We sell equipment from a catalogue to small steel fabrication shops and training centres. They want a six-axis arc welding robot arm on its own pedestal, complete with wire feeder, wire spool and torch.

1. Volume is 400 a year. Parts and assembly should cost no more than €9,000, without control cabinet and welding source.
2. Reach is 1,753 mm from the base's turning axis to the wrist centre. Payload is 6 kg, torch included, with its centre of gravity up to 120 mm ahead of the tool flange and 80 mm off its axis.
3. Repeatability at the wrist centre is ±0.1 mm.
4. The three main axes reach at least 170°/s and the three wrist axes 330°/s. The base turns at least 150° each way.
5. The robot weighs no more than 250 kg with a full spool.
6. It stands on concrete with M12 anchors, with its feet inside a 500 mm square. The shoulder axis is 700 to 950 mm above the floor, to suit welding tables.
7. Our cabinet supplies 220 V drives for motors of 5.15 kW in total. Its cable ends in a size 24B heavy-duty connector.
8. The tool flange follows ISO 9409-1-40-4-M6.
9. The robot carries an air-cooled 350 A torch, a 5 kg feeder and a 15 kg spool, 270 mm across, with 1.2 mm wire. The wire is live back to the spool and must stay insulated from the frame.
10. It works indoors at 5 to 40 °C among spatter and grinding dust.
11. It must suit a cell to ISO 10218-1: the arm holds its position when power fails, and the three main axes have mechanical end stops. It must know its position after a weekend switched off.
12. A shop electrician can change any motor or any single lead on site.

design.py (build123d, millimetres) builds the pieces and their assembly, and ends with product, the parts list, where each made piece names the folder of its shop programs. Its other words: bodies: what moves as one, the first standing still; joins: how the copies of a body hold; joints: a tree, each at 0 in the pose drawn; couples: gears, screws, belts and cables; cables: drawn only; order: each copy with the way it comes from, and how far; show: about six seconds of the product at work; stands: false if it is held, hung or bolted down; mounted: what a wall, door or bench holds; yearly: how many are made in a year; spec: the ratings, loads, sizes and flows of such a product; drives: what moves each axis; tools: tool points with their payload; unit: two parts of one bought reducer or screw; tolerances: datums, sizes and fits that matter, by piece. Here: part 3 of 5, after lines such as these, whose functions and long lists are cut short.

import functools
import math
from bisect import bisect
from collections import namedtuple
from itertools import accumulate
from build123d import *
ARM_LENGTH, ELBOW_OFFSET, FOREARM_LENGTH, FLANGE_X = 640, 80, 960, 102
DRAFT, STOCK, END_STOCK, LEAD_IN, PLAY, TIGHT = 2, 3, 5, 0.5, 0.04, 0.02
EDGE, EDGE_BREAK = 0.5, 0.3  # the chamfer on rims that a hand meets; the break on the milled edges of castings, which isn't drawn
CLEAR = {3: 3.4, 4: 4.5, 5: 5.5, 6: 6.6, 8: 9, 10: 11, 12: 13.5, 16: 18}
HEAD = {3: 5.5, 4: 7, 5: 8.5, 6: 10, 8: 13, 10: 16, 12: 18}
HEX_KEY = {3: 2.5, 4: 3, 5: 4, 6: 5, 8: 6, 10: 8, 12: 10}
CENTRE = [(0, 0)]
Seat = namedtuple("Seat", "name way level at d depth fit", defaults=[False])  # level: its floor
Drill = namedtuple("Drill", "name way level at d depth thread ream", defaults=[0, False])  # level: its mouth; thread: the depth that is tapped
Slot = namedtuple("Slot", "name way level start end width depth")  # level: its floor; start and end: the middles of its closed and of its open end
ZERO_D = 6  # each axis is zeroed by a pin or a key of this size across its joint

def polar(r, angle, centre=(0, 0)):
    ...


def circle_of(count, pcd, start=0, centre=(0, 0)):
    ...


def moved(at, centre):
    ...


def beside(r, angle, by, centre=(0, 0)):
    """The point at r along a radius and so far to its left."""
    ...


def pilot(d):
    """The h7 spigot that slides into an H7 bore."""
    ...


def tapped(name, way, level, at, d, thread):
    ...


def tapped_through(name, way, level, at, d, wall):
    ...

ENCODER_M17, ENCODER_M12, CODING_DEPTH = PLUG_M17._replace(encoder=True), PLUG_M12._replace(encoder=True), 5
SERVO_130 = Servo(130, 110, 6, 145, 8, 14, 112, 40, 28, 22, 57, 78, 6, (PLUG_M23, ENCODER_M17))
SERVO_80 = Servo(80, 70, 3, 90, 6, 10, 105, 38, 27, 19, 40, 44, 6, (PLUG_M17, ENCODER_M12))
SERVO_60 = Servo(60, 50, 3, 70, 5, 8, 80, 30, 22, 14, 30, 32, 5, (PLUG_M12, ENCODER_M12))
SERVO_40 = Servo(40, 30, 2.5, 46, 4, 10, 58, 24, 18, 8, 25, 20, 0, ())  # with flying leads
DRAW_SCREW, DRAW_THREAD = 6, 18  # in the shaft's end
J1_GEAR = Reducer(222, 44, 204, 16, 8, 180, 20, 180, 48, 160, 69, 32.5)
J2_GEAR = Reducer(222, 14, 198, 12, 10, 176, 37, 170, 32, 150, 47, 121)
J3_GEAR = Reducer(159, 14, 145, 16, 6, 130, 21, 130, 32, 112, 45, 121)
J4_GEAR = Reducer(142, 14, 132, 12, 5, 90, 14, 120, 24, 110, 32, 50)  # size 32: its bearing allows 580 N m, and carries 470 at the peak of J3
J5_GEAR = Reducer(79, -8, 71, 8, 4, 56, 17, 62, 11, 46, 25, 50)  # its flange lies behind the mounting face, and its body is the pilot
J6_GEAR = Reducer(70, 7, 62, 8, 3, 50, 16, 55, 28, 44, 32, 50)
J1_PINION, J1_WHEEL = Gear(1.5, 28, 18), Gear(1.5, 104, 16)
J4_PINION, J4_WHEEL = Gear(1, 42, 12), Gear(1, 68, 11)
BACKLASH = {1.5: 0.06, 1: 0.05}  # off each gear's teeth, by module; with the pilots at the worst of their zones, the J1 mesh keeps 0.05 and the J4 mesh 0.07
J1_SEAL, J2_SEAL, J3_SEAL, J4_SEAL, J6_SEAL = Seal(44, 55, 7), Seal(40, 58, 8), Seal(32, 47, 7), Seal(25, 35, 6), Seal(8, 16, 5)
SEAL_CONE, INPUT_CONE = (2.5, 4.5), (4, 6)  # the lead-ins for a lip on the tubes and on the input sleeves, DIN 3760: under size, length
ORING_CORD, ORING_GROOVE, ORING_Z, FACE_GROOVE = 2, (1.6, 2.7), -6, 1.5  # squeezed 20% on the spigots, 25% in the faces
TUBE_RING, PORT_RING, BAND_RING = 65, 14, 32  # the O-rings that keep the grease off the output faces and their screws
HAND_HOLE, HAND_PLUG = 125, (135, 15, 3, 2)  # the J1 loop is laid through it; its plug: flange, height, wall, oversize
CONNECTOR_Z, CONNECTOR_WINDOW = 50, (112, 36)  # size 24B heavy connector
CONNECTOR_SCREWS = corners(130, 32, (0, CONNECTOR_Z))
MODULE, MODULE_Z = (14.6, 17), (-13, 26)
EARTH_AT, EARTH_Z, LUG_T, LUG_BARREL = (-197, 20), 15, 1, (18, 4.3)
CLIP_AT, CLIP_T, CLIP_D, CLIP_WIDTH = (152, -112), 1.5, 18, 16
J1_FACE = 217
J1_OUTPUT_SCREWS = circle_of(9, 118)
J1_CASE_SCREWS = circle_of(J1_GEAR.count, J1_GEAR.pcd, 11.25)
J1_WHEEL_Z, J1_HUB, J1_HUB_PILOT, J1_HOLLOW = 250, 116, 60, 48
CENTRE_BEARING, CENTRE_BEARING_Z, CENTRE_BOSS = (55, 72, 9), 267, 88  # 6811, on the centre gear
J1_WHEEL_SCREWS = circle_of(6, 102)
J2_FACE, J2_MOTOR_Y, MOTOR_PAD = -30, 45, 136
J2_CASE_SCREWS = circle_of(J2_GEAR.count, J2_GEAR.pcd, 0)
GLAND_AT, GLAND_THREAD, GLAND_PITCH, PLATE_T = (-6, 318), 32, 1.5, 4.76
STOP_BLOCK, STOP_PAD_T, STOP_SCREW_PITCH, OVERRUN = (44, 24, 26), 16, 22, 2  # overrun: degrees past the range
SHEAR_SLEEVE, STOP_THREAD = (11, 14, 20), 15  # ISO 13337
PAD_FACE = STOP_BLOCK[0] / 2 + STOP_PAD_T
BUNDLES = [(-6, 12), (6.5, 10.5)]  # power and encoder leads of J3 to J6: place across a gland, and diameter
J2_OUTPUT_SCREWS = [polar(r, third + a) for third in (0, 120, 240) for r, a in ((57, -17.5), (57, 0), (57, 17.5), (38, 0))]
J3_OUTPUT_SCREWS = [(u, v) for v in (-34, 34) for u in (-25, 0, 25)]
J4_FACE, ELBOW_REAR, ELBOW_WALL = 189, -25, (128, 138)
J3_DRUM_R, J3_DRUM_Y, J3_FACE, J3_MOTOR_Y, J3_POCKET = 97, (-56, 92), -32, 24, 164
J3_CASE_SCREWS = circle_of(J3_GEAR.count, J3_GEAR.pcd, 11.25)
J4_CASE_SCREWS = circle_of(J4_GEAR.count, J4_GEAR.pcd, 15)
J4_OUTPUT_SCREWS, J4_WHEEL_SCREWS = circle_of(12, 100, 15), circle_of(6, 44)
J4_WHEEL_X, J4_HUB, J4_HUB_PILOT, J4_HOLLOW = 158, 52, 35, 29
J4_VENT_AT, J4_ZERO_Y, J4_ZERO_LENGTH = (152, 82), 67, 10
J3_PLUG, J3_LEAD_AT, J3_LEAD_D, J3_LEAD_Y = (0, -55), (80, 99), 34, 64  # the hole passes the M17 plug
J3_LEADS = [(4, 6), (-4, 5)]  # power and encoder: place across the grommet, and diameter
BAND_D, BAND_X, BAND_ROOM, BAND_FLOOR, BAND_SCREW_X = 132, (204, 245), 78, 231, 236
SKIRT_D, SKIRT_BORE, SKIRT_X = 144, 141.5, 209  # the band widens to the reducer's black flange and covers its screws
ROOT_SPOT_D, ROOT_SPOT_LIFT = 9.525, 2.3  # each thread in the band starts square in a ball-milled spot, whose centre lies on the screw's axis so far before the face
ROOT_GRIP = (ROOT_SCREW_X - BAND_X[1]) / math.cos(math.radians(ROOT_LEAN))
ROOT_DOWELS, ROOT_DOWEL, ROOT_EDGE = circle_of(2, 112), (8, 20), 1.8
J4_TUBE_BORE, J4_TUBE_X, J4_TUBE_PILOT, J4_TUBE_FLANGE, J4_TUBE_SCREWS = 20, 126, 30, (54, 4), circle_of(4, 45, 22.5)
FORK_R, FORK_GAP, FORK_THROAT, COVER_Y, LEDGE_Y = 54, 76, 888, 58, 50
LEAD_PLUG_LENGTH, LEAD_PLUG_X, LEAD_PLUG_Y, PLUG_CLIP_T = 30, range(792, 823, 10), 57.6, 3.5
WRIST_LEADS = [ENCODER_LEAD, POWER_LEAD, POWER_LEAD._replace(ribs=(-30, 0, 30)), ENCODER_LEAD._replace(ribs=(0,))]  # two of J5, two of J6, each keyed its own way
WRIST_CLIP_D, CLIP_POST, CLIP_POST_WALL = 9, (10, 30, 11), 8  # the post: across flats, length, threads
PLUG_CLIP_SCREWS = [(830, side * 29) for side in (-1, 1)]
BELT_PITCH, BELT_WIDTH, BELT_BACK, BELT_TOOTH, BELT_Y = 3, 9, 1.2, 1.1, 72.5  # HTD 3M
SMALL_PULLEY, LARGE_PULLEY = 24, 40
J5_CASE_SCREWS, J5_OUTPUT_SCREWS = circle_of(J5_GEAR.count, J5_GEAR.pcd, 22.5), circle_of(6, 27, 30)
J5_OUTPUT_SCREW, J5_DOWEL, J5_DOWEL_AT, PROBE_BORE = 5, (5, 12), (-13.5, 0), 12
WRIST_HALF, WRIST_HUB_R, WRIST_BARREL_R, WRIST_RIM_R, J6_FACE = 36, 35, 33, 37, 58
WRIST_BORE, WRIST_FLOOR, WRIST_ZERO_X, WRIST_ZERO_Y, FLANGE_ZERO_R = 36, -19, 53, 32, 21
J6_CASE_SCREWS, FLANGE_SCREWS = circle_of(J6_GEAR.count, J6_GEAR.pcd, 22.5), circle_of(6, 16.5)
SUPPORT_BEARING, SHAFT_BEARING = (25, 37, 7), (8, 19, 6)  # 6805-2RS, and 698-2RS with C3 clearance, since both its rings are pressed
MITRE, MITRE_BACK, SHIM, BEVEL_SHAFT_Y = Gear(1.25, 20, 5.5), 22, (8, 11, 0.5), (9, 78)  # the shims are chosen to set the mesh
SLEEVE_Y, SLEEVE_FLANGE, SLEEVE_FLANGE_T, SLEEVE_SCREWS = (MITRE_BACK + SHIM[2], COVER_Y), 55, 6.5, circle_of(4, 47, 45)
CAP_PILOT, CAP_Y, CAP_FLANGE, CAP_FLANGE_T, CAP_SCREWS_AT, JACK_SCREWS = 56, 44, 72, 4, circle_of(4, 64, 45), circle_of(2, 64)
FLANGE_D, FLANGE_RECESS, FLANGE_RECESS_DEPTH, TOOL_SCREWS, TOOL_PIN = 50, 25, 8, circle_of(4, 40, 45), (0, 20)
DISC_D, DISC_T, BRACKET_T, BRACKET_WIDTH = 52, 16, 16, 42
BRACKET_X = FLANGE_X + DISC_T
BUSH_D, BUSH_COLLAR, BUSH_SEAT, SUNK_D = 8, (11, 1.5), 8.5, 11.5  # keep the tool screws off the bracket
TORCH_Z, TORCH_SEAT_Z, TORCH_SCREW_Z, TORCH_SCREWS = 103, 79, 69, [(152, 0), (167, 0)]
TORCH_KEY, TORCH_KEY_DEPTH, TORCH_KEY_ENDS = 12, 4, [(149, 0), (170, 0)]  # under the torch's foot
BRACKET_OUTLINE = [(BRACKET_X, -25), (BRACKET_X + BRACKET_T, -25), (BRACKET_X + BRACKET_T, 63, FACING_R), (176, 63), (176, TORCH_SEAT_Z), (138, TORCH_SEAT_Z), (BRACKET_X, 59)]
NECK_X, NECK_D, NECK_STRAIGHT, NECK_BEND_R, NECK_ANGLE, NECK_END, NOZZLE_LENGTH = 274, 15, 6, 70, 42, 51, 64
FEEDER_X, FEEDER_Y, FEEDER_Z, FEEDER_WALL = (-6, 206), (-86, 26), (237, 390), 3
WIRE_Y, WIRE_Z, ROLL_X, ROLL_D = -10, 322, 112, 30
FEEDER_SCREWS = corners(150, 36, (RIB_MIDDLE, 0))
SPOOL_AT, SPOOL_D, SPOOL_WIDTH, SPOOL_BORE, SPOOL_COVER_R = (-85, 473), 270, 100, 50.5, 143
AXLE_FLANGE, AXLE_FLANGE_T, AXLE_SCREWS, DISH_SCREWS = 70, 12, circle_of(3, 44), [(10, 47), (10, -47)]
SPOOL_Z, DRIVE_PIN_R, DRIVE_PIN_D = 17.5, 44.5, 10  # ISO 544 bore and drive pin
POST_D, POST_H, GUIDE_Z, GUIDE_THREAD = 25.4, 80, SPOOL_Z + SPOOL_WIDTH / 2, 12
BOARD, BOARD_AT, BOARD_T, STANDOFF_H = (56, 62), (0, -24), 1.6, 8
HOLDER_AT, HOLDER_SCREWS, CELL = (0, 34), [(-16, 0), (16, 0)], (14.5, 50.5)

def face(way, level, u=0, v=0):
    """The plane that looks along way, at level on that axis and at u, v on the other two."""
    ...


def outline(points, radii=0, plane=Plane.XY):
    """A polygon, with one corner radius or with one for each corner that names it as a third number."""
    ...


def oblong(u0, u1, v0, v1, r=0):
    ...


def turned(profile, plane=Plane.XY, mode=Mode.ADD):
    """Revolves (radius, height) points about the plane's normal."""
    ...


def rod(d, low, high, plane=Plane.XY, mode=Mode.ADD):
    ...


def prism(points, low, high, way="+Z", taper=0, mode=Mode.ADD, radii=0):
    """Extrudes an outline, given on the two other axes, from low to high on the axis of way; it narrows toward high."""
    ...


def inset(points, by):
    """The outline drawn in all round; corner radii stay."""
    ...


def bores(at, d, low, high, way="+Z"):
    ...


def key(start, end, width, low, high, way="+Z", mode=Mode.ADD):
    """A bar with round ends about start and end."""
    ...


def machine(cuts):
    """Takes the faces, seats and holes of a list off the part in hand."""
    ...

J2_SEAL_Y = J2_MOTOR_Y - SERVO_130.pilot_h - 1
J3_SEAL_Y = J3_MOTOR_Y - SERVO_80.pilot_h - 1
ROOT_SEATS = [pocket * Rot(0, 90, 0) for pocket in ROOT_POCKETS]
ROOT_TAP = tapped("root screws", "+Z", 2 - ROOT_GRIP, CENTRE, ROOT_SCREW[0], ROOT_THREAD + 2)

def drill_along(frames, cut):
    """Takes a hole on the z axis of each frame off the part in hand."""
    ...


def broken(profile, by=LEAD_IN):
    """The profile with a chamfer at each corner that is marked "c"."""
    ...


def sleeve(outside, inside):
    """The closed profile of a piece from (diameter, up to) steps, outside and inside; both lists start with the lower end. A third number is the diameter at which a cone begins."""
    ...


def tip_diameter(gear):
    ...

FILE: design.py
def teeth(gear, low, high):
    """Cuts involute gaps, 20 degrees, into the blank in hand; a tooth stands on +x."""
    pitch, pressure = gear.module * gear.teeth / 2, math.radians(20)
    base, root, past = pitch * math.cos(pressure), pitch - 1.25 * gear.module, pitch + 1.2 * gear.module

    def flank(r, side):
        roll = math.acos(min(base / r, 1))
        half = (math.pi * gear.module + 2 * BACKLASH[gear.module]) / (4 * pitch) + math.tan(roll) - roll - math.tan(pressure) + pressure
        return polar(r, side * math.degrees(half))

    with BuildSketch(Plane.XY.offset(low)) as gaps:
        with BuildSketch(mode=Mode.PRIVATE) as gap:
            with BuildLine():
                for side in (-1, 1):
                    Spline(*[flank(root + (past - root) * k / 6, side) for k in range(7)])
                for r in (root, past):
                    Line(flank(r, -1), flank(r, 1))
            make_face()
        with PolarLocations(0, gear.teeth, 180 / gear.teeth):
            add(gap.sketch)
    extrude(gaps.sketch, high - low, dir=(0, 0, 1), mode=Mode.SUBTRACT)


Pinion = namedtuple("Pinion", "gear servo hub length screw screw_z")
J1_DRIVER, J4_DRIVER = Pinion(J1_PINION, SERVO_130, 36, 46, 5, 38), Pinion(J4_PINION, SERVO_60, 28, 25, 4, 20)
KEYWAY = {22: 13.8, 19: 12.3, 14: 9.3}  # DIN 6885, from the axis


def pinion_steps(p):
    return [0, (tip_diameter(p.gear), p.gear.width), (p.hub, p.length)], [0, (p.servo.shaft, p.length)]


def pinion(p):
    with BuildPart() as gear:
        turned(sleeve(*pinion_steps(p)))
        teeth(p.gear, 0, p.gear.width)
        prism(oblong(0, KEYWAY[p.servo.shaft], -p.servo.key / 2, p.servo.key / 2), 0, p.length, mode=Mode.SUBTRACT)
        bores([(0, p.screw_z)], p.screw, 0, p.hub, "+Y")  # set screw
    return gear.part


def make_j1_pinion():
    return pinion(J1_DRIVER)


def make_j4_pinion():
    return pinion(J4_DRIVER)


Wheel = namedtuple("Wheel", "gear bore screws screw")
J1_DRIVEN, J4_DRIVEN = Wheel(J1_WHEEL, J1_HUB_PILOT, J1_WHEEL_SCREWS, 5), Wheel(J4_WHEEL, J4_HUB_PILOT, J4_WHEEL_SCREWS, 4)


def wheel_steps(w):
    return [0, (tip_diameter(w.gear), w.gear.width)], [0, (w.bore, w.gear.width)]


def wheel(w):
    with BuildPart() as gear:
        turned(sleeve(*wheel_steps(w)))
        teeth(w.gear, 0, w.gear.width)
        bores(w.screws, CLEAR[w.screw], 0, w.gear.width)
    return gear.part


def make_j1_wheel():
    return wheel(J1_DRIVEN)


def make_j4_wheel():
    return wheel(J4_DRIVEN)


J4_OUTPUT_X = J4_FACE + J4_GEAR.output_top
BAND_STEPS = ([BAND_X[0], (SKIRT_D, SKIRT_X + 2), (BAND_D, BAND_X[1] - EDGE, SKIRT_D), (BAND_D - 2 * EDGE, BAND_X[1], BAND_D)],
              [BAND_X[0], (SKIRT_BORE, SKIRT_X), (J4_GEAR.body + 2, J4_FACE + J4_GEAR.body_top + 2), (J4_GEAR.output, J4_OUTPUT_X), (BAND_RING + 2 * ORING_CORD, J4_OUTPUT_X + FACE_GROOVE),
               (J4_TUBE_PILOT, BAND_FLOOR - FACE_GROOVE), (BAND_RING + 2 * ORING_CORD, BAND_FLOOR), (BAND_ROOM, BAND_X[1])])
BAND_CUTS = [
    Seat("seats of the output screws", "+Z", BAND_SCREW_X, J4_OUTPUT_SCREWS, 10, BAND_X[1] - BAND_SCREW_X),
    Drill("output screws", "+Z", BAND_SCREW_X, J4_OUTPUT_SCREWS, CLEAR[5], BAND_SCREW_X - J4_OUTPUT_X + 1),
    tapped_through("tube screws", "+Z", BAND_FLOOR, J4_TUBE_SCREWS, 4, BAND_FLOOR - J4_OUTPUT_X),
    Drill("dowels", "+Z", BAND_X[1], ROOT_DOWELS, ROOT_DOWEL[0] - TIGHT, ROOT_DOWEL[1] / 2 + 2, ream=True),
    Slot("J4 zero", "+X", J4_ZERO_Y, (0, SKIRT_X + 8), (0, BAND_X[1]), ZERO_D, SKIRT_D / 2 - J4_ZERO_Y),  # its key bridges the reducer's flange
]
BAND_THREADS = [face("+X", 0).location.inverse() * place for place in ROOT_SEATS]
BAND_SPOTS = [place * Pos(0, 0, ROOT_SPOT_LIFT - ROOT_GRIP) for place in BAND_THREADS]


def make_j4_band():
    """Its z is the forearm's x, its x the forearm's y."""
    with BuildPart() as band:
        turned(sleeve(*BAND_STEPS))
        machine(BAND_CUTS)
        with Locations(*BAND_SPOTS):
            Sphere(ROOT_SPOT_D / 2, mode=Mode.SUBTRACT)
        drill_along(BAND_THREADS, ROOT_TAP)
    return band.part


SLEEVE_SEAT = WRIST_HALF + SLEEVE_FLANGE_T - 3.3
SUPPORT_Y, OUTER_BEARING_Y = SLEEVE_Y[1] - SUPPORT_BEARING[2], SLEEVE_Y[1] - SHAFT_BEARING[2]
J6_SEAL_Y = OUTER_BEARING_Y - J6_SEAL.width - 0.5
SLEEVE_STEPS = ([SLEEVE_Y[0], (WRIST_BORE - PLAY / 2, WRIST_HALF), (SLEEVE_FLANGE, WRIST_HALF + SLEEVE_FLANGE_T), (28.5, SUPPORT_Y), (SUPPORT_BEARING[0] + TIGHT / 2, SLEEVE_Y[1])],
                [SLEEVE_Y[0], (SHAFT_BEARING[1] - TIGHT / 2, SLEEVE_Y[0] + SHAFT_BEARING[2]), (J6_SEAL.outside - 2, J6_SEAL_Y), (J6_SEAL.outside, OUTER_BEARING_Y), (SHAFT_BEARING[1] - TIGHT / 2, SLEEVE_Y[1])])
SLEEVE_CUTS = [Drill("screws", "+Z", WRIST_HALF + SLEEVE_FLANGE_T, SLEEVE_SCREWS, CLEAR[3], SLEEVE_FLANGE_T + 0.3), Seat("screw seats", "+Z", SLEEVE_SEAT, SLEEVE_SCREWS, 6, 3.3)]


def make_bevel_sleeve():
    """The wrist body's trunnion; it holds the bearings of the bevel shaft. Its z is the wrist's y."""
    with BuildPart() as trunnion:
        turned(sleeve(*SLEEVE_STEPS))
        machine(SLEEVE_CUTS)
    return trunnion.part


CAP_STEPS = ([CAP_Y, (CAP_PILOT - PLAY / 2, COVER_Y - CAP_FLANGE_T), (CAP_FLANGE, COVER_Y)], [CAP_Y, (SUPPORT_BEARING[1] + TIGHT / 2, COVER_Y)])
CAP_CUTS = [Drill("screws", "+Z", COVER_Y, CAP_SCREWS_AT, CLEAR[4], CAP_FLANGE_T + 0.3), tapped_through("jacking threads", "+Z", COVER_Y, JACK_SCREWS, 4, CAP_FLANGE_T)]


def make_bearing_cap():
    """The support bearing floats in it; with the cap off, the sleeve comes out whole. Its z is the forearm's y."""
    with BuildPart() as cap:
        turned(sleeve(*CAP_STEPS))
        machine(CAP_CUTS)
    return cap.part


FLAT_R, PULLEY_SCREW_Y, MITRE_SCREW = SERVO_40.shaft / 2 - 0.5, 64, 18.5
BEVEL_SHAFT_STEPS = ([BEVEL_SHAFT_Y[0], (SHAFT_BEARING[0], BEVEL_SHAFT_Y[1])], [BEVEL_SHAFT_Y[0], (0, BEVEL_SHAFT_Y[1])])
BEVEL_SHAFT_FLATS = [(z - 3.25, z + 3.25) for z in (MITRE_SCREW - 0.5, BELT_Y)]


def make_bevel_shaft():
    with BuildPart() as shaft:
        turned(sleeve(*BEVEL_SHAFT_STEPS))
        for low, high in BEVEL_SHAFT_FLATS:
            prism(oblong(FLAT_R, 6, -6, 6), low, high, mode=Mode.SUBTRACT)
    return shaft.part


J6_OUTPUT_X, J6_PILOT = J6_FACE + J6_GEAR.output_top, 8
FLANGE_T = FLANGE_X - J6_OUTPUT_X
FLANGE_STEPS = ([0, (FLANGE_D - 0.02, FLANGE_T)], [0, (J6_PILOT, FLANGE_T - FLANGE_RECESS_DEPTH), (FLANGE_RECESS, FLANGE_T)])
FLANGE_CUTS = [
    Drill("output screws", "+Z", FLANGE_T - FLANGE_RECESS_DEPTH, FLANGE_SCREWS, CLEAR[4], FLANGE_T - FLANGE_RECESS_DEPTH + 0.3),
    tapped_through("tool screws", "+Z", FLANGE_T, TOOL_SCREWS, 6, FLANGE_T),
    Drill("pin", "+Z", FLANGE_T, [TOOL_PIN], 6, FLANGE_T + 2, ream=True),
    Slot("J6 zero", "+Z", -0.5, (FLANGE_ZERO_R, 0), (FLANGE_D / 2 + 4, 0), ZERO_D, FLANGE_T + 0.5),
]


def make_tool_flange():
    """ISO 9409-1-40-4-M6."""
    with BuildPart() as flange:
        turned(sleeve(*FLANGE_STEPS))
        machine(FLANGE_CUTS)
    return flange.part


DISC_STEPS = ([-3.5, (FLANGE_RECESS - 0.1, 0), (DISC_D, DISC_T)], [-3.5, (0, DISC_T)])
DISC_CUTS = [Drill("tool screws", "+Z", DISC_T, TOOL_SCREWS, CLEAR[6], DISC_T + 0.3), Drill("pin", "+Z", DISC_T, [TOOL_PIN], 6.2, DISC_T + 0.3)]


def make_insulating_disc():
    with BuildPart() as disc:
        turned(sleeve(*DISC_STEPS))
        machine(DISC_CUTS)
    return disc.part


POST_STEPS = ([0, (POST_D, POST_H)], [0, (0, POST_H)])
POST_CUTS = [tapped("stand screw", "-Z", 0, CENTRE, 8, 23), tapped_through("wire guide", "+X", POST_D / 2, [(0, GUIDE_Z)], GUIDE_THREAD, POST_D)]


def make_guide_post():
    """Insulates the wire guide from the stand: 34 mm of laminate lie between it and the screw."""
    with BuildPart() as post:
        turned(sleeve(*POST_STEPS))
        machine(POST_CUTS)
    return post.part


# ================================================================ milled and printed pieces
STOP_BLOCK_OUTLINE = oblong(-STOP_BLOCK[0] / 2, STOP_BLOCK[0] / 2, -STOP_BLOCK[1] / 2, STOP_BLOCK[1] / 2, 2)
STOP_BLOCK_SEAT, STOP_HOLES = 17, [(side * STOP_SCREW_PITCH / 2, 0) for side in (-1, 1)]
STOP_BLOCK_CUTS = [
    Drill("screws", "+Z", STOP_BLOCK[2], STOP_HOLES, CLEAR[8], STOP_BLOCK[2] + 0.3),
    Seat("screw seats", "+Z", STOP_BLOCK_SEAT, STOP_HOLES, 14.5, STOP_BLOCK[2] - STOP_BLOCK_SEAT),
    Seat("shear sleeves", "-Z", SHEAR_SLEEVE[2] / 2, STOP_HOLES, SHEAR_SLEEVE[1], SHEAR_SLEEVE[2] / 2),
]


def make_stop_block():
    with BuildPart() as block:
        prism(STOP_BLOCK_OUTLINE, 0, STOP_BLOCK[2])
        machine(STOP_BLOCK_CUTS)
    return block.part


TORCH_BRACKET_CUTS = [
    Seat("seats of the bushes", "+X", BRACKET_X + BUSH_SEAT, TOOL_SCREWS, SUNK_D, BRACKET_T - BUSH_SEAT),
    Seat("seats of the torch screws", "-Z", TORCH_SCREW_Z, TORCH_SCREWS, SUNK_D, TORCH_SCREW_Z - TORCH_SEAT_Z + BRACKET_T),
    Drill("tool screws", "-X", BRACKET_X, TOOL_SCREWS, BUSH_D + 0.2, BUSH_SEAT + 0.3),
    Drill("pin", "-X", BRACKET_X, [TOOL_PIN], 6.03, BRACKET_T + 2, ream=True),
    Slot("keyway", "+Z", TORCH_SEAT_Z - TORCH_KEY_DEPTH, TORCH_KEY_ENDS[0], (184, 0), TORCH_KEY, TORCH_KEY_DEPTH),
    Drill("torch screws", "+Z", TORCH_SEAT_Z, TORCH_SCREWS, CLEAR[6], TORCH_SEAT_Z - TORCH_SCREW_Z + 0.3),
]


def make_torch_bracket():
    """In the tool's coordinates."""
    with BuildPart() as bracket:
        prism(BRACKET_OUTLINE, -BRACKET_WIDTH / 2, BRACKET_WIDTH / 2, "+Y")
        machine(TORCH_BRACKET_CUTS)
    return bracket.part


def make_plug_clip():
    """Holds the four plugs at one end of the wrist harness; x as on the forearm, its feet on z = 0."""
    (x, z), middle = PLUG_CLIP_SCREWS[1], LEAD_PLUG_Y - LEDGE_Y
    with BuildPart() as clip:
        prism(oblong(x - 4.5, x + 4.5, -z - 5, z + 5, 2), 0, PLUG_CLIP_T)
        prism(oblong(x - 5, x + 5, 5 - z, z - 5), 0, 1, mode=Mode.SUBTRACT)
        prism(oblong(LEAD_PLUG_X[0] - 3, x, -7, 7), 1, PLUG_CLIP_T)
        for k, at in enumerate(LEAD_PLUG_X):
            r = WRIST_LEADS[k].d / 2 + 0.05
            turned(oblong(r, r + 1.2, *((1, 7), (-7, -1))[k % 2]), face("+Y", 0, at, middle))
        prism(oblong(LEAD_PLUG_X[0] - 9, x, -9, 9), middle + 1.9, middle + 9, mode=Mode.SUBTRACT)
        bores(PLUG_CLIP_SCREWS, CLEAR[4], 0, PLUG_CLIP_T)
    return clip.part


# ================================================================ bought: fasteners, bearings, seals
def hexagon(across, low, high, mode=Mode.ADD, plane=Plane.XY):
    extrude(outline(circle_of(6, across / math.cos(math.radians(30))), plane=plane.offset(low)), high - low, dir=plane.z_dir, mode=mode)


@functools.cache
def make_cap_screw(d, length):
    with BuildPart() as screw:
        turned([(0, -length), (0.42 * d, -length), (d / 2, 0.08 * d - length), (d / 2, 0), (HEAD[d] / 2, 0), (HEAD[d] / 2, 0.9 * d), (HEAD[d] / 2 - 0.1 * d, d), (0, d)])
        hexagon(HEX_KEY[d], 0.45 * d, d, Mode.SUBTRACT)
    return screw.part


@functools.cache
def make_set_screw(d, length):
    with BuildPart() as screw:
        turned([(0, -length), (0.42 * d, -length), (d / 2, 0.08 * d - length), (d / 2, 0), (0, 0)])
        hexagon(d / 2, -0.39 * length, 0, Mode.SUBTRACT)
    return screw.part


def make_foot_bolt():
    with BuildPart() as bolt:
        turned([(0, -45), (7.4, -45), (8, -44.4), (8, 0), (0, 0)])
        hexagon(24, 0, 10)
    return bolt.part


def ring(bore, outside, low, high):
    with BuildPart() as piece:
        turned(oblong(bore / 2, outside / 2, low, high))
    return piece.part


def make_dowel(d, length):
    with BuildPart() as pin:
        turned(broken([(0, 0), (d / 2, 0, "c"), (d / 2, length, "c"), (0, length)], d / 10))
    return pin.part


def make_shear_sleeve():
    """As fitted, without its slit."""
    bore, d, length = SHEAR_SLEEVE
    with BuildPart() as piece:
        turned(sleeve([-length / 2, (d, length / 2)], [-length / 2, (bore, length / 2)]))
    return piece.part


def make_insulating_bush():
    with BuildPart() as bush:
        turned(sleeve([0.5 - BUSH_SEAT, (BUSH_D, 0), BUSH_COLLAR], [0.5 - BUSH_SEAT, (6.2, BUSH_COLLAR[1])]))
    return bush.part


def make_bearing_ring(bearing, inner):
    """The balls are drawn as a ridge of the outer ring, in the inner ring's track."""
    bore, outside, width = bearing
    race, track, gap = bore / 2 + 0.16 * (outside - bore), 0.05 * (outside - bore), 0 if inner else 0.05
    with BuildPart() as piece:
        turned(oblong(bore / 2, race, 0, width) if inner else oblong(race + gap, outside / 2, 0, width))
        turned(oblong(race - track + gap, race + 1, width / 3 + gap, 2 * width / 3 - gap), mode=Mode.SUBTRACT if inner else Mode.ADD)
    return piece.part


def make_lip_seal(seal):
    inner, outer = seal.bore / 2, seal.outside / 2
    with BuildPart() as piece:
        turned([(outer, 0), (outer, seal.width), (outer - 1.5, seal.width), (outer - 1.5, 1.5), (inner + 2, 1.5), (inner + 2, seal.width - 1), (inner, seal.width - 1), (inner, seal.width - 2), (inner + 0.6, 0)])
    return piece.part


def make_o_ring(bore):
    with BuildPart() as piece:
        Torus((bore + ORING_CORD) / 2, ORING_CORD / 2)
    return piece.part


def make_stop_pad():
    with BuildPart() as pad:
        prism(oblong(STOP_BLOCK[0] / 2, PAD_FACE, -STOP_BLOCK[1] / 2 + 2, STOP_BLOCK[1] / 2 - 2, 1), 1, STOP_BLOCK[2])
    return pad.part


# ================================================================ bought: servo motors; the flange is z = 0, the shaft points to -z, the sockets to +x
def servo_section(s, low, high):
    half, cut = s.frame / 2, (s.pcd - HEAD[s.screw] - 2) / math.sqrt(2) - s.frame / 2
    prism([(half, cut), (cut, half), (-cut, half), (-half, cut), (-half, -cut), (-cut, -half), (cut, -half), (half, -cut)], low, high)


def sockets(s):
    """The mouths of the power socket and of the encoder socket, or where the flying leads come out."""
    out = s.frame / 2 + (s.plugs[0].grip + 0.5 if s.plugs else 3)
    return (out, 0, s.stator - 0.25 * s.frame), (out, 0, s.stator + s.brake + 0.4 * s.encoder)


def coding(plug, play=0):
    """The profile of a plug's insert. A power insert is too wide for an encoder socket, and an encoder insert strikes a power socket's middle; their keys are drawn round."""
    r = plug.thread / 2
    return oblong(*((0, r - 3 + play) if plug.encoder else (2 - play, r - 1.5 + play)), -CODING_DEPTH - play, 0)


@functools.cache
def make_servo_stator(s):
    half, (out, _, z) = s.frame / 2, sockets(s)[0]
    with BuildPart() as stator:
        prism(oblong(-half, half, -half, half, 0.09 * s.frame), 0, s.flange)
        servo_section(s, s.flange, s.stator)
        turned(sleeve([-s.pilot_h, (pilot(s.pilot), 1)], [-s.pilot_h, (0, 1)]))
        rod(s.plugs[0].thread if s.plugs else 8, half - 2, out, face("+X", 0, 0, z))
        if s.plugs:
            turned(coding(s.plugs[0], 0.1), face("+X", out, 0, z), Mode.SUBTRACT)
        turned([(0, -s.pilot_h), (s.shaft / 2 + 0.03, -s.pilot_h), (s.shaft / 2 + 0.03, s.flange + 4), (s.rotor / 2 + 0.5, s.flange + 4), (s.rotor / 2 + 0.5, s.stator - 12),
                (s.shaft / 2 + 0.03, s.stator - 12), (s.shaft / 2 + 0.03, s.stator), (0, s.stator)], mode=Mode.SUBTRACT)
        bores(circle_of(4, s.pcd, 45), CLEAR[s.screw] if s.key else s.screw, 0, s.flange)
    return stator.part


@functools.cache
def make_servo_rotor(s):
    r, disc = s.shaft / 2 - 0.005, s.stator + s.brake / 2
    with BuildPart() as rotor:
        turned(broken([(0, -s.shaft_length), (r, -s.shaft_length, "c"), (r, s.flange + 4.1), (s.rotor / 2, s.flange + 4.1), (s.rotor / 2, s.stator - 12.1), (r, s.stator - 12.1),
                       (r, disc - 2), (0.3 * s.frame, disc - 2), (0.3 * s.frame, disc + 2), (r, disc + 2), (r, s.stator + s.brake + 8), (0, s.stator + s.brake + 8)]))
        if s.key:
            prism(oblong(0, KEYWAY[s.shaft] - 0.3, 0.01 - s.key / 2, s.key / 2 - 0.01), 2 - s.shaft_length, -s.pilot_h - 6)
            bores(CENTRE, DRAW_SCREW, -s.shaft_length, DRAW_THREAD - s.shaft_length)
        else:
            prism(oblong(FLAT_R, 6, -6, 6), -s.shaft_length, -6, mode=Mode.SUBTRACT)
    return rotor.part


@functools.cache
def make_servo_brake(s):
    disc = s.stator + s.brake / 2
    with BuildPart() as brake:
        rod(0.94 * s.frame, s.stator, s.stator + s.brake)
        bores(CENTRE, s.shaft + 2, s.stator, s.stator + s.brake)
        bores(CENTRE, 0.6 * s.frame + 2, disc - 2.2, disc + 2.2)
    return brake.part


@functools.cache
def make_servo_encoder(s):
    low, (out, _, z) = s.stator + s.brake, sockets(s)[1]
    with BuildPart() as encoder:
        turned([(0, low), (0.42 * s.frame, low), (0.41 * s.frame, low + s.encoder, 0.07 * s.frame), (0, low + s.encoder)])
        rod(s.plugs[1].thread if s.plugs else 8, 0.3 * s.frame, out, face("+X", 0, 0, z))
        if s.plugs:
            turned(coding(s.plugs[1], 0.1), face("+X", out, 0, z), Mode.SUBTRACT)
        bores(CENTRE, s.shaft + 2, low, low + 9)
    return encoder.part


def outlet(plug):
    """Where the cable leaves a plug."""
    return (1.3 * plug.d, 0, plug.height / 2)


@functools.cache
def make_motor_plug(plug):
    """The socket's mouth is z = 0, and the cable leaves toward +x; its coupling nut is drawn in one with it."""
    with BuildPart() as piece:
        turned([(0, 0), (plug.thread / 2, 0), (plug.thread / 2, -plug.grip), (plug.d / 2, -plug.grip), (plug.d / 2, plug.height, 2), (0, plug.height)])
        turned([(0, 0), (0.45 * plug.height, 0), (0.45 * plug.height, outlet(plug)[0], 1), (0, outlet(plug)[0])], face("+X", 0, 0, plug.height / 2))
        turned(coding(plug))
    return piece.part


# ================================================================ bought: reducers; case, output with its main bearing, and input
Core = namedtuple("Core", "gear shaft hollow top case_screws output_screws output_screw thread")
CORES = {
    "J1": Core(J1_GEAR, 80, J1_HOLLOW, 20, J1_CASE_SCREWS, J1_OUTPUT_SCREWS, 10, 23),
    "J2": Core(J2_GEAR, J2_SEAL.bore, 0, 0, J2_CASE_SCREWS, J2_OUTPUT_SCREWS, 10, 23),
    "J3": Core(J3_GEAR, J3_SEAL.bore, 0, 0, J3_CASE_SCREWS, J3_OUTPUT_SCREWS, 12, 24),
    "J4": Core(J4_GEAR, 38, J4_HOLLOW, 24, J4_CASE_SCREWS, J4_OUTPUT_SCREWS, 5, 12),
    "J5": Core(J5_GEAR, 8, 0, 4, J5_CASE_SCREWS, J5_OUTPUT_SCREWS, J5_OUTPUT_SCREW, 12),
    "J6": Core(J6_GEAR, 8, 0, 6, J6_CASE_SCREWS, FLANGE_SCREWS, 4, 10),
}
REAR_WALL, GAP = 4, 0.04
SEALED = ("J1", "J2", "J3", "J4", "J6")  # by an O-ring on the spigot and a lip seal behind; J5 is sealed in itself


def journal(g):
    """The output's diameter inside the case's spigot."""
    return g.output if g.output < g.spigot else g.spigot - 10


def make_reducer_case(joint):
    c = CORES[joint]
    g, rear, (low, high) = c.gear, -c.gear.spigot_length, sorted((0, c.gear.flange))
    bore = journal(g) / 2 + GAP
    with BuildPart() as case:
        turned(broken([(0, low), (g.rim / 2, low), (g.rim / 2, high, "c"), (0, high)], 2.5 if joint == "J1" else 0.3))
        turned(sleeve([0, (g.body - PLAY, g.body_top)], [0, (0, g.body_top)]))
        turned(sleeve([rear, (pilot(g.spigot), 1)], [rear, (0, 1)]))
        turned([(0, rear), (c.shaft / 2 + GAP, rear), (c.shaft / 2 + GAP, rear + REAR_WALL), (bore, rear + REAR_WALL), (bore, 1 - GAP), (bore + 3, 1 - GAP), (bore + 3, 6 + GAP), (bore, 6 + GAP),
                (bore, g.body_top), (0, g.body_top)], mode=Mode.SUBTRACT)
        if journal(g) < g.output:
            bores(CENTRE, g.output + 2 * GAP, high - 4.5, g.body_top)
        bores(c.case_screws, CLEAR[g.screw], low, high)
        if joint in SEALED:
            turned(oblong(g.spigot / 2 - ORING_GROOVE[0], g.spigot / 2 + 1, ORING_Z - ORING_GROOVE[1] / 2, ORING_Z + ORING_GROOVE[1] / 2), mode=Mode.SUBTRACT)
    return case.part


def make_reducer_output(joint):
    c = CORES[joint]
    g, rear, r = c.gear, REAR_WALL + 0.5 - c.gear.spigot_length, pilot(journal(c.gear)) / 2
    with BuildPart() as output:
        turned(broken([(0, rear), (r, rear), (r, 1), (r + 3, 1), (r + 3, 6), (r, 6), (r, g.output_top, "c"), (0, g.output_top)]))
        if journal(g) < g.output:
            turned(sleeve([g.flange - 4, (pilot(g.output), g.output_top)], [g.flange - 4, (0, g.output_top)]))
        bores(CENTRE, c.shaft + 1, rear, c.top + 0.5)
        bores(CENTRE, c.shaft + 9, rear, rear + 4.6)
        if c.hollow or g.rim > 100:
            bores(CENTRE, c.hollow or HEAD[DRAW_SCREW] + 1, rear, g.output_top)
        bores(c.output_screws, c.output_screw, g.output_top - c.thread, g.output_top)
        if joint == "J5":
            bores([J5_DOWEL_AT], J5_DOWEL[0] + TIGHT, g.output_top - J5_DOWEL[1] / 2 - 2, g.output_top)
        if joint == "J6":
            turned(sleeve([g.output_top - 1, (J6_PILOT - 0.02, g.output_top + 3)], [g.output_top - 1, (0, g.output_top + 3)]))
    return output.part


HUBS = {"J1": (J1_FACE - J1_WHEEL_Z, J1_HUB, J1_DRIVEN), "J4": (J4_WHEEL_X - J4_FACE, J4_HUB, J4_DRIVEN)}  # the wheel's seat, the hub and the wheel
KEYED = {"J2": (J2_FACE - J2_SEAL_Y, J2_FACE - J2_MOTOR_Y, SERVO_130), "J3": (J3_FACE - J3_SEAL_Y, J3_FACE - J3_MOTOR_Y, SERVO_80)}  # the sleeve's end, the motor's flange and the motor

STUBS = {"J5": LEDGE_Y - BEVEL_SHAFT_Y[1], "J6": BEVEL_SHAFT_Y[0] - J6_FACE}  # the shaft's end


def make_reducer_input(joint):
    c = CORES[joint]
    rear = -c.gear.spigot_length
    with BuildPart() as shaft:
        if joint in KEYED:  # it has no bearing: a screw draws it onto the motor's shaft, and its cone leads it through the seal from behind
            (end, flange, s), d = KEYED[joint], c.shaft - 0.01
            turned(sleeve([end, (d, c.top - INPUT_CONE[1]), (d - INPUT_CONE[0], c.top, d)], [end, (s.shaft, end + 2), (0, c.top)]))
            bores(CENTRE, s.shaft, end + 1, flange + s.shaft_length)
            bores(CENTRE, CLEAR[DRAW_SCREW], end, c.top)
            prism(oblong(0, KEYWAY[s.shaft], -s.key / 2, s.key / 2), end, flange + s.shaft_length, mode=Mode.SUBTRACT)
        else:
            rod(c.shaft - 0.01, rear - 1, c.top)
            rod(c.shaft + 8, rear + REAR_WALL + GAP, rear + REAR_WALL + 5)
        if joint in HUBS:
            seat, hub, w = HUBS[joint]
            end = J1_FACE - CENTRE_BEARING_Z - CENTRE_BEARING[2] if joint == "J1" else seat - 9
            bearing_seat = [(CENTRE_BEARING[0] + TIGHT / 2, end + CENTRE_BEARING[2])] * (joint == "J1")
            turned(sleeve([end, *bearing_seat, (w.bore - 0.02, seat), (hub, rear - 1)], [end, (0, rear - 1)]))
            bores(CENTRE, c.hollow, end, c.top)
            bores(w.screws, w.screw, seat, seat + 11)
        elif joint in STUBS:
            end = STUBS[joint]
            stub = [(c.shaft - 0.01, SLEEVE_Y[0] - J6_FACE), (SHIM[1], rear - 1)] if joint == "J6" else [(c.shaft - 0.01, rear)]
            turned(sleeve([end, *stub], [end, (0, stub[-1][1])]))
            prism(oblong(FLAT_R, 6, -6, 6), end, end + (12.5 if joint == "J6" else 9), mode=Mode.SUBTRACT)
    return shaft.part


# ================================================================ bought: belts, pulleys, mitre gears
def pulley_radius(count):
    return count * BELT_PITCH / (2 * math.pi) - 0.38


@functools.cache
def make_pulley(count, flanged=False):
    """Its z is the distance from the forearm's middle; its set screw lies on +x. The motor's has a hub and flanges; the belt slips over the plain one."""
    r, low, high = pulley_radius(count), BELT_Y - BELT_WIDTH / 2 - 0.5, BELT_Y + BELT_WIDTH / 2 + 0.5
    with BuildPart() as pulley:
        with BuildSketch(Plane.XY.offset(low)):
            Circle(r)
            with PolarLocations(r - 0.3, count):
                Circle(0.95, mode=Mode.SUBTRACT)
        extrude(amount=high - low)
        if flanged:
            turned([(0, PULLEY_SCREW_Y - 3), (9, PULLEY_SCREW_Y - 3), (9, low - 1), (r + 2, low - 1), (r + 2, low), (0, low)])
            rod(2 * r + 4, high, high + 1)
        bores(CENTRE, SERVO_40.shaft, COVER_Y, high + 1)
        bores([(0, PULLEY_SCREW_Y if flanged else BELT_Y)], 3, 0, r, "+X")
    return pulley.part


def make_belt(span, count):
    """Round the driven pulley at the origin and the motor's pulley at x = -span; the teeth in mesh are left off."""
    big, small = pulley_radius(count) + 0.02, pulley_radius(SMALL_PULLEY) + 0.02
    lean = 90 + math.degrees(math.asin((big - small) / span))

    def loop(out, mode):
        with BuildSketch(mode=Mode.PRIVATE) as inside:
            with BuildLine():
                wraps = [ThreePointArc(*[polar(r + out, a, (x, 0)) for a in (lean, turn, -lean)]) for r, x, turn in ((big, 0, 0), (small, -span, 180))]
                Line(wraps[0] @ 0, wraps[1] @ 0)
                Line(wraps[0] @ 1, wraps[1] @ 1)
            make_face()
        extrude(inside.sketch, BELT_WIDTH / 2, both=True, mode=mode)

    with BuildPart() as belt:
        loop(BELT_BACK, Mode.ADD)
        loop(0, Mode.SUBTRACT)
        run = [polar(k, lean + 90, polar(big - 0.2, lean)) for k in range(9, int(span) - 8, BELT_PITCH)]
        with Locations(*[(x, side * y) for x, y in run for side in (-1, 1)]):
            Cylinder(BELT_TOOTH - 0.2, BELT_WIDTH)
    return belt.part


def make_mitre_gear():
    """The apex of its cone is the origin; a tooth and the set screw lie on +x."""
    m, cone = MITRE.module, MITRE.module * MITRE.teeth / math.sqrt(2)
    inner = 1 - MITRE.width / cone
    flank = [(0.95 * m, -1.3 * m), (0.9 * m, -0.6 * m), (0.74 * m, 0), (0.54 * m, 0.5 * m), (0.28 * m, m)]
    root = [((cone + way * 1.2 * m) / math.sqrt(2)) for way in (-1, 1)]
    with BuildPart(mode=Mode.PRIVATE) as tooth:
        loft([outline([(side * w * f, h * f) for side in (1, -1) for w, h in flank[::side]], plane=Plane((cone * f / math.sqrt(2), 0, cone * f / math.sqrt(2)), x_dir=(0, -1, 0), z_dir=(1, 0, 1)))
              for f in (inner, 1)], ruled=True)
    with BuildPart() as gear:
        turned([(0, root[1] * inner), (root[0] * inner, root[1] * inner), (root[0], root[1]), (9, root[1] + root[0] - 9), (9, MITRE_BACK - 0.4), (5.5, MITRE_BACK - 0.4), (5.5, MITRE_BACK), (0, MITRE_BACK)])
        with PolarLocations(0, MITRE.teeth):
            add(tooth.part)
        bores(CENTRE, SHAFT_BEARING[0], 0, MITRE_BACK)
        bores([(0, MITRE_SCREW)], 3, 0, 10, "+X")
    return gear.part


# ================================================================ bought: electrical fittings
def make_conduit_gland():
    """It closes round the conduit, and its insert grips the two bundles; the halves are drawn as one."""
    with BuildPart() as gland:
        hexagon(40, 0, 7)
        turned([(0, -PLATE_T - 6), (GLAND_THREAD / 2, -PLATE_T - 6), (GLAND_THREAD / 2, 1), (19, 1), (19, 22, 3), (0, 22)])
        bores(CENTRE, 28, -12, 0)
        bores(CENTRE, 29, 8, 22)
        for across, d in BUNDLES:
            bores([(across, 0)], d, 0, 8)
    return gland.part


def make_grommet():
    """Slit from its rim to both holes, so that it goes round the finished leads."""
    r = J3_LEAD_D / 2
    with BuildPart() as grommet:
        turned([(0, -3), (r - 4, -3), (r - 4, -8), (r - 0.5, -8), (r + 0.4, -3), (r + 0.4, 0), (r + 4, 0), (r + 4, 3, 1.5), (0, 3)])
        for across, d in J3_LEADS:
            bores([(across, 0)], d, -3, 3)
        prism(oblong(J3_LEADS[1][0], r + 5, -0.1, 0.1), -8, 3, mode=Mode.SUBTRACT)
    return grommet.part


def make_hand_hole_plug():
    flange, height, wall, oversize = HAND_PLUG
    r = (HAND_HOLE + oversize) / 2
    with BuildPart() as plug:
        rod(flange, -wall, 0)
        turned([(0, 0), (r, 0), (r, height - wall), (r - oversize, height), (0, height)])
        bores(CENTRE, 2 * (r - wall), -wall, height - wall)
    return plug.part


def make_base_connector():
    """Size 24B bulkhead housing with its module frame and two latches."""
    wide, high = 3 * MODULE[0], MODULE[1]
    with BuildPart() as connector:
        prism(oblong(-70, 70, -22.5, 22.5, 4), 0, 5)
        prism(oblong(-60, 60, -21, 21, 5), 5, 29)
        prism(oblong(-56, 56, -18, 18, 3), 14, 29, mode=Mode.SUBTRACT)
        for side in (-1, 1):
            prism([(side * 44, 12, 3), (side * 58, 12, 3), (side * 59, 40, 3), (side * 50, 40, 3)], -24, 24, "+Y")
        prism(oblong(-59.5, 59.5, -21.5, 21.5), 29, 41, mode=Mode.SUBTRACT)
        prism(oblong(-wide, wide, -high, high), 0, 14, mode=Mode.SUBTRACT)
        bores(moved(CONNECTOR_SCREWS, (0, -CONNECTOR_Z)), CLEAR[4], 0, 5)
    return connector.part


def make_connector_module(rows, contact):
    """Two columns of contacts: six for phases, earth and brake, or eight for an encoder."""
    wide, high = MODULE[0] / 2 - 0.02, MODULE[1] / 2 - 0.12
    with BuildPart() as module:
        prism(oblong(-wide, wide, -high, high), *MODULE_Z)
        with Locations((0, 0, MODULE_Z[1] - 3)), GridLocations(6, 15 / rows, 2, rows):
            Cylinder(contact / 2, 6, mode=Mode.SUBTRACT)
    return module.part


def make_lead_plug(kind):
    """Plug and socket, mated; their size and their ribs key them."""
    r, half = kind.d / 2, LEAD_PLUG_LENGTH / 2
    with BuildPart() as plug:
        turned([(0, -half), (r - 1.2, -half), (r, 4 - half), (r, 8), (r - 0.5, 8), (r - 0.5, 8.6), (r, 8.6), (r, half - 4), (r - 1.2, half), (0, half)])
        for angle in kind.ribs:
            prism([beside(out, 90 + angle, by) for out, by, _ in oblong(1, r + 1, -0.6, 0.6)], -8, 11)
    return plug.part


def make_earth_lug():
    with BuildPart() as lug:
        prism(oblong(-5, 5, -5, 9, 4), 0, LUG_T)
        prism(oblong(-1, 1, 7, 9), 0, 2)
        turned(oblong(1.8, 2.8, 7, LUG_BARREL[0]), face("+Y", 0, 0, LUG_BARREL[1]))
        bores(CENTRE, 5.3, 0, LUG_T)
    return lug.part


def make_standoff():
    with BuildPart() as standoff:
        hexagon(5.5, 0, STANDOFF_H)
        rod(3, -3, 0)
        bores(CENTRE, 3, STANDOFF_H - 6, STANDOFF_H)
    return standoff.part


def make_clip_post():
    across, length, thread = CLIP_POST
    with BuildPart() as post:
        hexagon(across, 0, length)
        for low in (0, length - thread):
            bores(CENTRE, 6, low, low + thread)
    return post.part


CELLS_AT = [(-CELL[1] / 2, side * 11.5) for side in (-1, 1)]
CELL_Z = 3 + CELL[0] / 2


def make_cell_holder():
    with BuildPart() as holder:
        prism(oblong(-28, 28, -21, 21, 2), 0, 3)
        for x, y in CELLS_AT:
            for low in (-20, 10):
                prism(oblong(y - 8.7, y + 8.7, 2, CELL_Z + 3), low, low + 10, "+X")
            bores([(y, CELL_Z + 0.02)], CELL[0], x, -x, "+X")
        bores(HOLDER_SCREWS, CLEAR[3], 0, 3)
        bores(HOLDER_SCREWS, 6.5, 3, 20)
    return holder.part


def make_cell():
    with BuildPart() as cell:
        turned([(0, 0), (CELL[0] / 2, 0, 0.5), (CELL[0] / 2, CELL[1] - 1, 0.5), (2.5, CELL[1] - 1), (2.5, CELL[1]), (0, CELL[1])])
    return cell.part


def clip_loop(d):
    """The middle of a P-clip's loop, beside its screw and above its seat."""
    return (d / 2 + 13, d / 2 + 2.6)


def make_cable_clip(d):
    """Band and rubber lining are drawn as one."""
    (out, up), half = clip_loop(d), CLIP_WIDTH / 2
    with BuildPart() as clip:
        prism(oblong(-half, half, -half, out, 3), 0, CLIP_T)
        turned(oblong(d / 2, d / 2 + CLIP_T, -half, half), face("+X", 0, out, up))
        prism(oblong(out - 6, out, 1, 2.2), -half, half, "+X")
        bores(CENTRE, CLEAR[6], 0, CLIP_T)
    return clip.part


# ================================================================ bought: wire feeder, in the elbow's coordinates
FEEDER_PLUG, FEEDER_GAS, FEEDER_POWER = (-55, 366), (-45, 274), (8, 256)  # y and z on its rear
SWITCH_TERMINALS, DOOR_LATCH = [(y, FEEDER_Z[0] - 9) for y in (-28, -18, -8)], (338, 382)  # y and z under its front; from and to in z
DOOR_SCREWS, DOOR_T = [(FEEDER_X[0] + 9, FEEDER_Z[1] - 12), (FEEDER_X[1] - 8, FEEDER_Z[0] + 8)], 18
FEEDER_OUTLINE = [(x, z, r) for (x, z, _), r in zip(oblong(*FEEDER_X, *FEEDER_Z), (14, 5, 6, 10))]
DRIVE_Y, ROLL_Z = WIRE_Y - 6.5, WIRE_Z - ROLL_D / 2 - 0.5


def make_feeder_case():
    (x0, x1), (y0, y1), z0, wall = FEEDER_X, FEEDER_Y, FEEDER_Z[0], FEEDER_WALL
    with BuildPart() as case:
        prism(FEEDER_OUTLINE, y0, y1, "+Y")
        chamfer(case.edges().group_by(Axis.Y)[0], 4)
        prism(inset(FEEDER_OUTLINE, wall), y0 + wall + 2, y1, "+Y", mode=Mode.SUBTRACT)
        for x in (36, 164):
            for z in (268, 284, 352, 368):
                prism(oblong(x - 24, x + 24, z - 4.5, z + 4.5, 2), y0, y0 - 2.5, "+Y", taper=35)
        for at in FEEDER_SCREWS:
            rod(14, z0, z0 + 16, face("+Z", 0, *at))
        bores(FEEDER_SCREWS, 6, z0, z0 + 15)
        for at in DOOR_SCREWS:
            rod(14, y1 - 16, y1, face("+Y", 0, *at))
        bores(DOOR_SCREWS, 4, y1 - 14, y1, "+Y")
        for at, d, out in ((FEEDER_PLUG, 26, 40), (FEEDER_POWER, 16, 12)):
            turned([(0, -x0 - wall), (d / 2, -x0 - wall), (d / 2, out - x0, 3), (0, out - x0)], face("-X", 0, *at))
        prism(oblong(SWITCH_TERMINALS[0][0] - 7, SWITCH_TERMINALS[-1][0] + 7, z0 - 16, z0 + wall + 3, 2), x1 - 5, x1 - 1, "+X")
        for at in SWITCH_TERMINALS:
            rod(6, x1 - 1, x1 + 2, face("+X", 0, *at))
        bores([(WIRE_Y, WIRE_Z), FEEDER_GAS], 12, x0, x0 + wall, "+X")
        bores([(WIRE_Y, WIRE_Z)], 34, x1 - wall, x1, "+X")
    return case.part


def make_feeder_door():
    near, far = FEEDER_Y[1], FEEDER_Y[1] + DOOR_T
    with BuildPart() as door:
        prism(FEEDER_OUTLINE, near, far, "+Y")
        chamfer(door.edges().group_by(Axis.Y)[-1], 3)
        prism(inset(FEEDER_OUTLINE, FEEDER_WALL), near, far - FEEDER_WALL, "+Y", mode=Mode.SUBTRACT)
        for at in DOOR_SCREWS:
            rod(14, near, far - FEEDER_WALL, face("+Y", 0, *at))
        bores(DOOR_SCREWS, CLEAR[4], near, far, "+Y")
        prism(oblong(near + 1, far - 4, *DOOR_LATCH, 2), FEEDER_X[1], FEEDER_X[1] + 5, "+X", taper=20)
    return door.part


def make_feed_drive():
    """Worm gear motor on its plate, with the inlet guide, the sprung pressure lever and its roll, and the torch socket."""
    wire = face("+X", 0, WIRE_Y, WIRE_Z)
    with BuildPart() as drive:
        prism([(50, FEEDER_Z[0] + FEEDER_WALL), (140, FEEDER_Z[0] + FEEDER_WALL), (184, 290), (184, 372), (50, 372)], DRIVE_Y - 8, DRIVE_Y, "+Y", radii=6)
        rod(70, DRIVE_Y - 46, DRIVE_Y - 8, face("+Y", 0, ROLL_X, ROLL_Z))
        rod(50, 4, ROLL_X + 10, face("+X", 0, -53, 326))
        rod(ROLL_D, DRIVE_Y, WIRE_Y + 6, face("+Y", 0, ROLL_X, WIRE_Z + ROLL_D / 2 + 0.5))
        prism([(66, 340), (ROLL_X, 328), (158, 346), (158, 360), (66, 356)], WIRE_Y + 6, WIRE_Y + 11, "+Y", radii=4)
        rod(10, DRIVE_Y, WIRE_Y + 6, face("+Y", 0, 74, 347))
        rod(14, 356, 384, face("+Z", 0, 150, WIRE_Y + 7))
        turned([(1, -48), (6, -48), (6, 74), (2, ROLL_X - 20), (1, ROLL_X - 20)], wire)
        prism(oblong(52, 70, WIRE_Z - 9, WIRE_Z + 9), DRIVE_Y, WIRE_Y - 3, "+Y")
        turned([(1, ROLL_X + 20), (2, ROLL_X + 20), (6, 146), (6, 166), (17, 166), (17, FEEDER_X[1] + 3), (12, FEEDER_X[1] + 3), (12, FEEDER_X[1] - 12), (1, FEEDER_X[1] - 12)], wire)
        bores([(ROLL_X, ROLL_Z)], 10.06, DRIVE_Y - 30, DRIVE_Y, "+Y")
        bores([(ROLL_X, ROLL_Z)], 50.2, DRIVE_Y - 24.05, DRIVE_Y - 13.95, "+Y")
    return drive.part


def make_feed_roll():
    with BuildPart() as roll:
        turned([(0, -29), (5, -29), (5, -24), (25, -24), (25, -14), (5, -14), (5, 0.5), (ROLL_D / 2, 0.5), (ROLL_D / 2, 6), (ROLL_D / 2 - 0.5, 6.5), (ROLL_D / 2, 7), (ROLL_D / 2, 12), (0, 12)])
    return roll.part


def make_gas_valve():
    with BuildPart() as valve:
        turned([(0, -40), (4, -40), (4, -24), (6, -24), (6, FEEDER_X[0] + FEEDER_WALL), (11, FEEDER_X[0] + FEEDER_WALL), (11, 36), (0, 36)], face("+X", 0, *FEEDER_GAS))
        rod(20, -76, FEEDER_GAS[0], face("+Y", 0, 18, FEEDER_GAS[1]))
    return valve.part


TORCH_PLUG_LENGTH, GUARD_R, GUARD_TURN, GUARD_RIBS = 108, 110, 54, 14


def along_guard(angle):
    """On the ribbed guard that bends down from the plug, looking along the cable."""
    return Pos(0, -GUARD_R, TORCH_PLUG_LENGTH) * Rot(angle, 0, 0) * Pos(0, GUARD_R, 0)


def make_torch_plug():
    with BuildPart() as plug:
        turned([(0, -14), (12, -14), (12, 0), (21, 0), (21, 24, 2), (18, 28), (16, 96), (15, TORCH_PLUG_LENGTH), (0, TORCH_PLUG_LENGTH)])
        with BuildSketch(Plane.XY.offset(TORCH_PLUG_LENGTH)):
            Circle(12)
        revolve(axis=Axis((0, -GUARD_R, TORCH_PLUG_LENGTH), (1, 0, 0)), revolution_arc=GUARD_TURN)
        with Locations(*[along_guard(GUARD_TURN * (k + 0.5) / GUARD_RIBS) for k in range(GUARD_RIBS)]):
            Cylinder(14, 4)
    return plug.part


# ================================================================ bought: torch, in the tool's coordinates
TORCH_AXIS, TORCH_REAR, TORCH_KEY_Z = face("+X", 0, 0, TORCH_Z), 108, TORCH_SEAT_Z - TORCH_KEY_DEPTH + 0.5
NECK_BEND_END = polar(NECK_BEND_R, 90 - NECK_ANGLE, (NECK_X + NECK_STRAIGHT, TORCH_Z - NECK_BEND_R))
NOZZLE_AT = polar(NECK_END, -NECK_ANGLE, NECK_BEND_END)
NOZZLE = Plane((NOZZLE_AT[0], 0, NOZZLE_AT[1]), x_dir=(0, 1, 0), z_dir=Vector(1, 0, 0).rotate(Axis.Y, NECK_ANGLE))


def make_torch_mount():
    ribs = [(r - drop, x + step) for r, x in ((22, 216), (20.5, 226), (19, 236)) for drop, step in ((0, 0), (0.6, 6), (2.4, 7), (2.4, 9))]
    coils = [(r, x + step) for x in range(TORCH_REAR, 130, 7) for r, step in ((14, 0), (16.5, 1.5), (16.5, 4), (14, 5.5))]
    with BuildPart() as mount:
        turned([(0, TORCH_REAR), *coils, (14, 136), (24, 136, 2), (25.5, 166), (24.5, 167), (26, 168), (26, 206, 4), *ribs, (17, 246), (14, NECK_X - 9, 2), (0, NECK_X - 9)], TORCH_AXIS)
        prism(oblong(142, 176, -12, 12, 3), TORCH_SEAT_Z, TORCH_Z)
        prism(oblong(130, 180, -30, 30), TORCH_SEAT_Z - 10, TORCH_SEAT_Z, mode=Mode.SUBTRACT)
        key(*TORCH_KEY_ENDS, TORCH_KEY - 2 * PLAY, TORCH_KEY_Z, TORCH_SEAT_Z)
        bores(TORCH_SCREWS, 6, TORCH_KEY_Z, TORCH_KEY_Z + 21)
    return mount.part


def make_torch_neck():
    with BuildPart() as neck:
        with BuildLine(Plane.XZ) as path:
            straight = Line((NECK_X, TORCH_Z), (NECK_X + NECK_STRAIGHT, TORCH_Z))
            TangentArc(straight @ 1, NECK_BEND_END, tangent=(1, 0))
            Line(NECK_BEND_END, NOZZLE_AT)
        with BuildSketch(face("+X", NECK_X, 0, TORCH_Z)):
            Circle(NECK_D / 2)
            Circle(3, mode=Mode.SUBTRACT)
        sweep(path=path.wire())
    return neck.part


def make_gas_nozzle():
    with BuildPart() as nozzle:
        turned([(4, 0), (9.5, 0), (9.5, 30), (8.5, 31), (9.5, 32), (9.5, 50), (7.5, NOZZLE_LENGTH), (6.5, NOZZLE_LENGTH), (8, 48), (8, 14), (4, 14)])
    return nozzle.part


# ================================================================ bought: spool, its clear cover and the wire guide; z from the stand's far face
COVER_SHEET, COVER_SPLIT, LATCH_ANGLE, WIRE_PACK = 2, 62, -84, (82, 116)
AXLE_D, BRAKE_Z, HUB_END, HUB_THREAD, LID_Z, DOME_Z = 20, 100, 134, (42, 3), 122, 138


def make_spool_axle():
    """With the spring and the nut that set the brake, 1 to 4 N m, drawn as its collar."""
    with BuildPart() as axle:
        turned(sleeve([0, (AXLE_FLANGE, AXLE_FLANGE_T), (32, AXLE_FLANGE_T + 1.5), (AXLE_D, BRAKE_Z), (30, BRAKE_Z + 22), (14, DOME_Z), (6, DOME_Z + 16)], [0, (0, DOME_Z + 16)]))
        bores(AXLE_SCREWS, 8, 0, AXLE_FLANGE_T)
    return axle.part


def make_spool_hub():
    """Its nose tapers to the thread of the hand nut."""
    low, nose = AXLE_FLANGE_T + 1.5, SPOOL_Z + SPOOL_WIDTH - 4
    with BuildPart() as hub:
        turned(sleeve([low, (102, SPOOL_Z), (SPOOL_BORE - 0.5, nose - 15), (HUB_THREAD[0], nose, SPOOL_BORE - 0.5), (HUB_THREAD[0], HUB_END)], [low, (AXLE_D + 0.1, BRAKE_Z), (32, HUB_END)]))
        turned(sleeve([SPOOL_Z - 1, (DRIVE_PIN_D, SPOOL_Z + 12)], [SPOOL_Z - 1, (0, SPOOL_Z + 12)]), face("+Z", 0, DRIVE_PIN_R, 0))
    return hub.part


def make_spool_nut():
    with BuildPart() as nut:
        turned([(HUB_THREAD[0] / 2, 0), (38, 0), (38, 14, 2), (HUB_THREAD[0] / 2, 14)])
        bores(circle_of(8, 82), 14, 3, 14)
    return nut.part


def make_lid_nut():
    with BuildPart() as nut:
        turned([(3, 0), (6, 0), (6, 7.8), (12, 7.8), (12, 13.8), (3, 13.8)])
    return nut.part


def make_wire_spool():
    r, bore = SPOOL_D / 2, SPOOL_BORE / 2
    with BuildPart() as spool:
        turned([(bore, 0), (r, 0), (r, 4), (WIRE_PACK[1], 4), (WIRE_PACK[1], SPOOL_WIDTH - 4), (r, SPOOL_WIDTH - 4), (r, SPOOL_WIDTH), (bore, SPOOL_WIDTH)])
        turned(oblong(bore + 4, WIRE_PACK[0], 4, SPOOL_WIDTH), mode=Mode.SUBTRACT)
        with Locations((0, 0, SPOOL_WIDTH / 2)), PolarLocations((bore + WIRE_PACK[0]) / 2 + 2, 6, 30):
            Box(WIRE_PACK[0] - bore, 3, SPOOL_WIDTH)
        bores([(DRIVE_PIN_R, 0)], DRIVE_PIN_D + 1, 0, 4)
    return spool.part


def wire_window():
    """The wire leaves the cover here, from the full spool and from the empty one."""
    with Locations(Rot(0, 0, 222) * Pos(SPOOL_COVER_R - 8, 0, GUIDE_Z)):
        Box(40, 56, SPOOL_WIDTH - 4, mode=Mode.SUBTRACT)


def make_spool_dish():
    r, t = SPOOL_COVER_R, COVER_SHEET
    with BuildPart() as dish:
        turned([(AXLE_FLANGE / 2 + 1, 0), (r - 30, 0), (r - 3, 12, 6), (r, COVER_SPLIT), (r - t, COVER_SPLIT), (r - 3 - t, 13.5, 4), (r - 30.5, t), (AXLE_FLANGE / 2 + 1, t)])
        bores(DISH_SCREWS, CLEAR[5], 0, t)
        wire_window()
    return dish.part
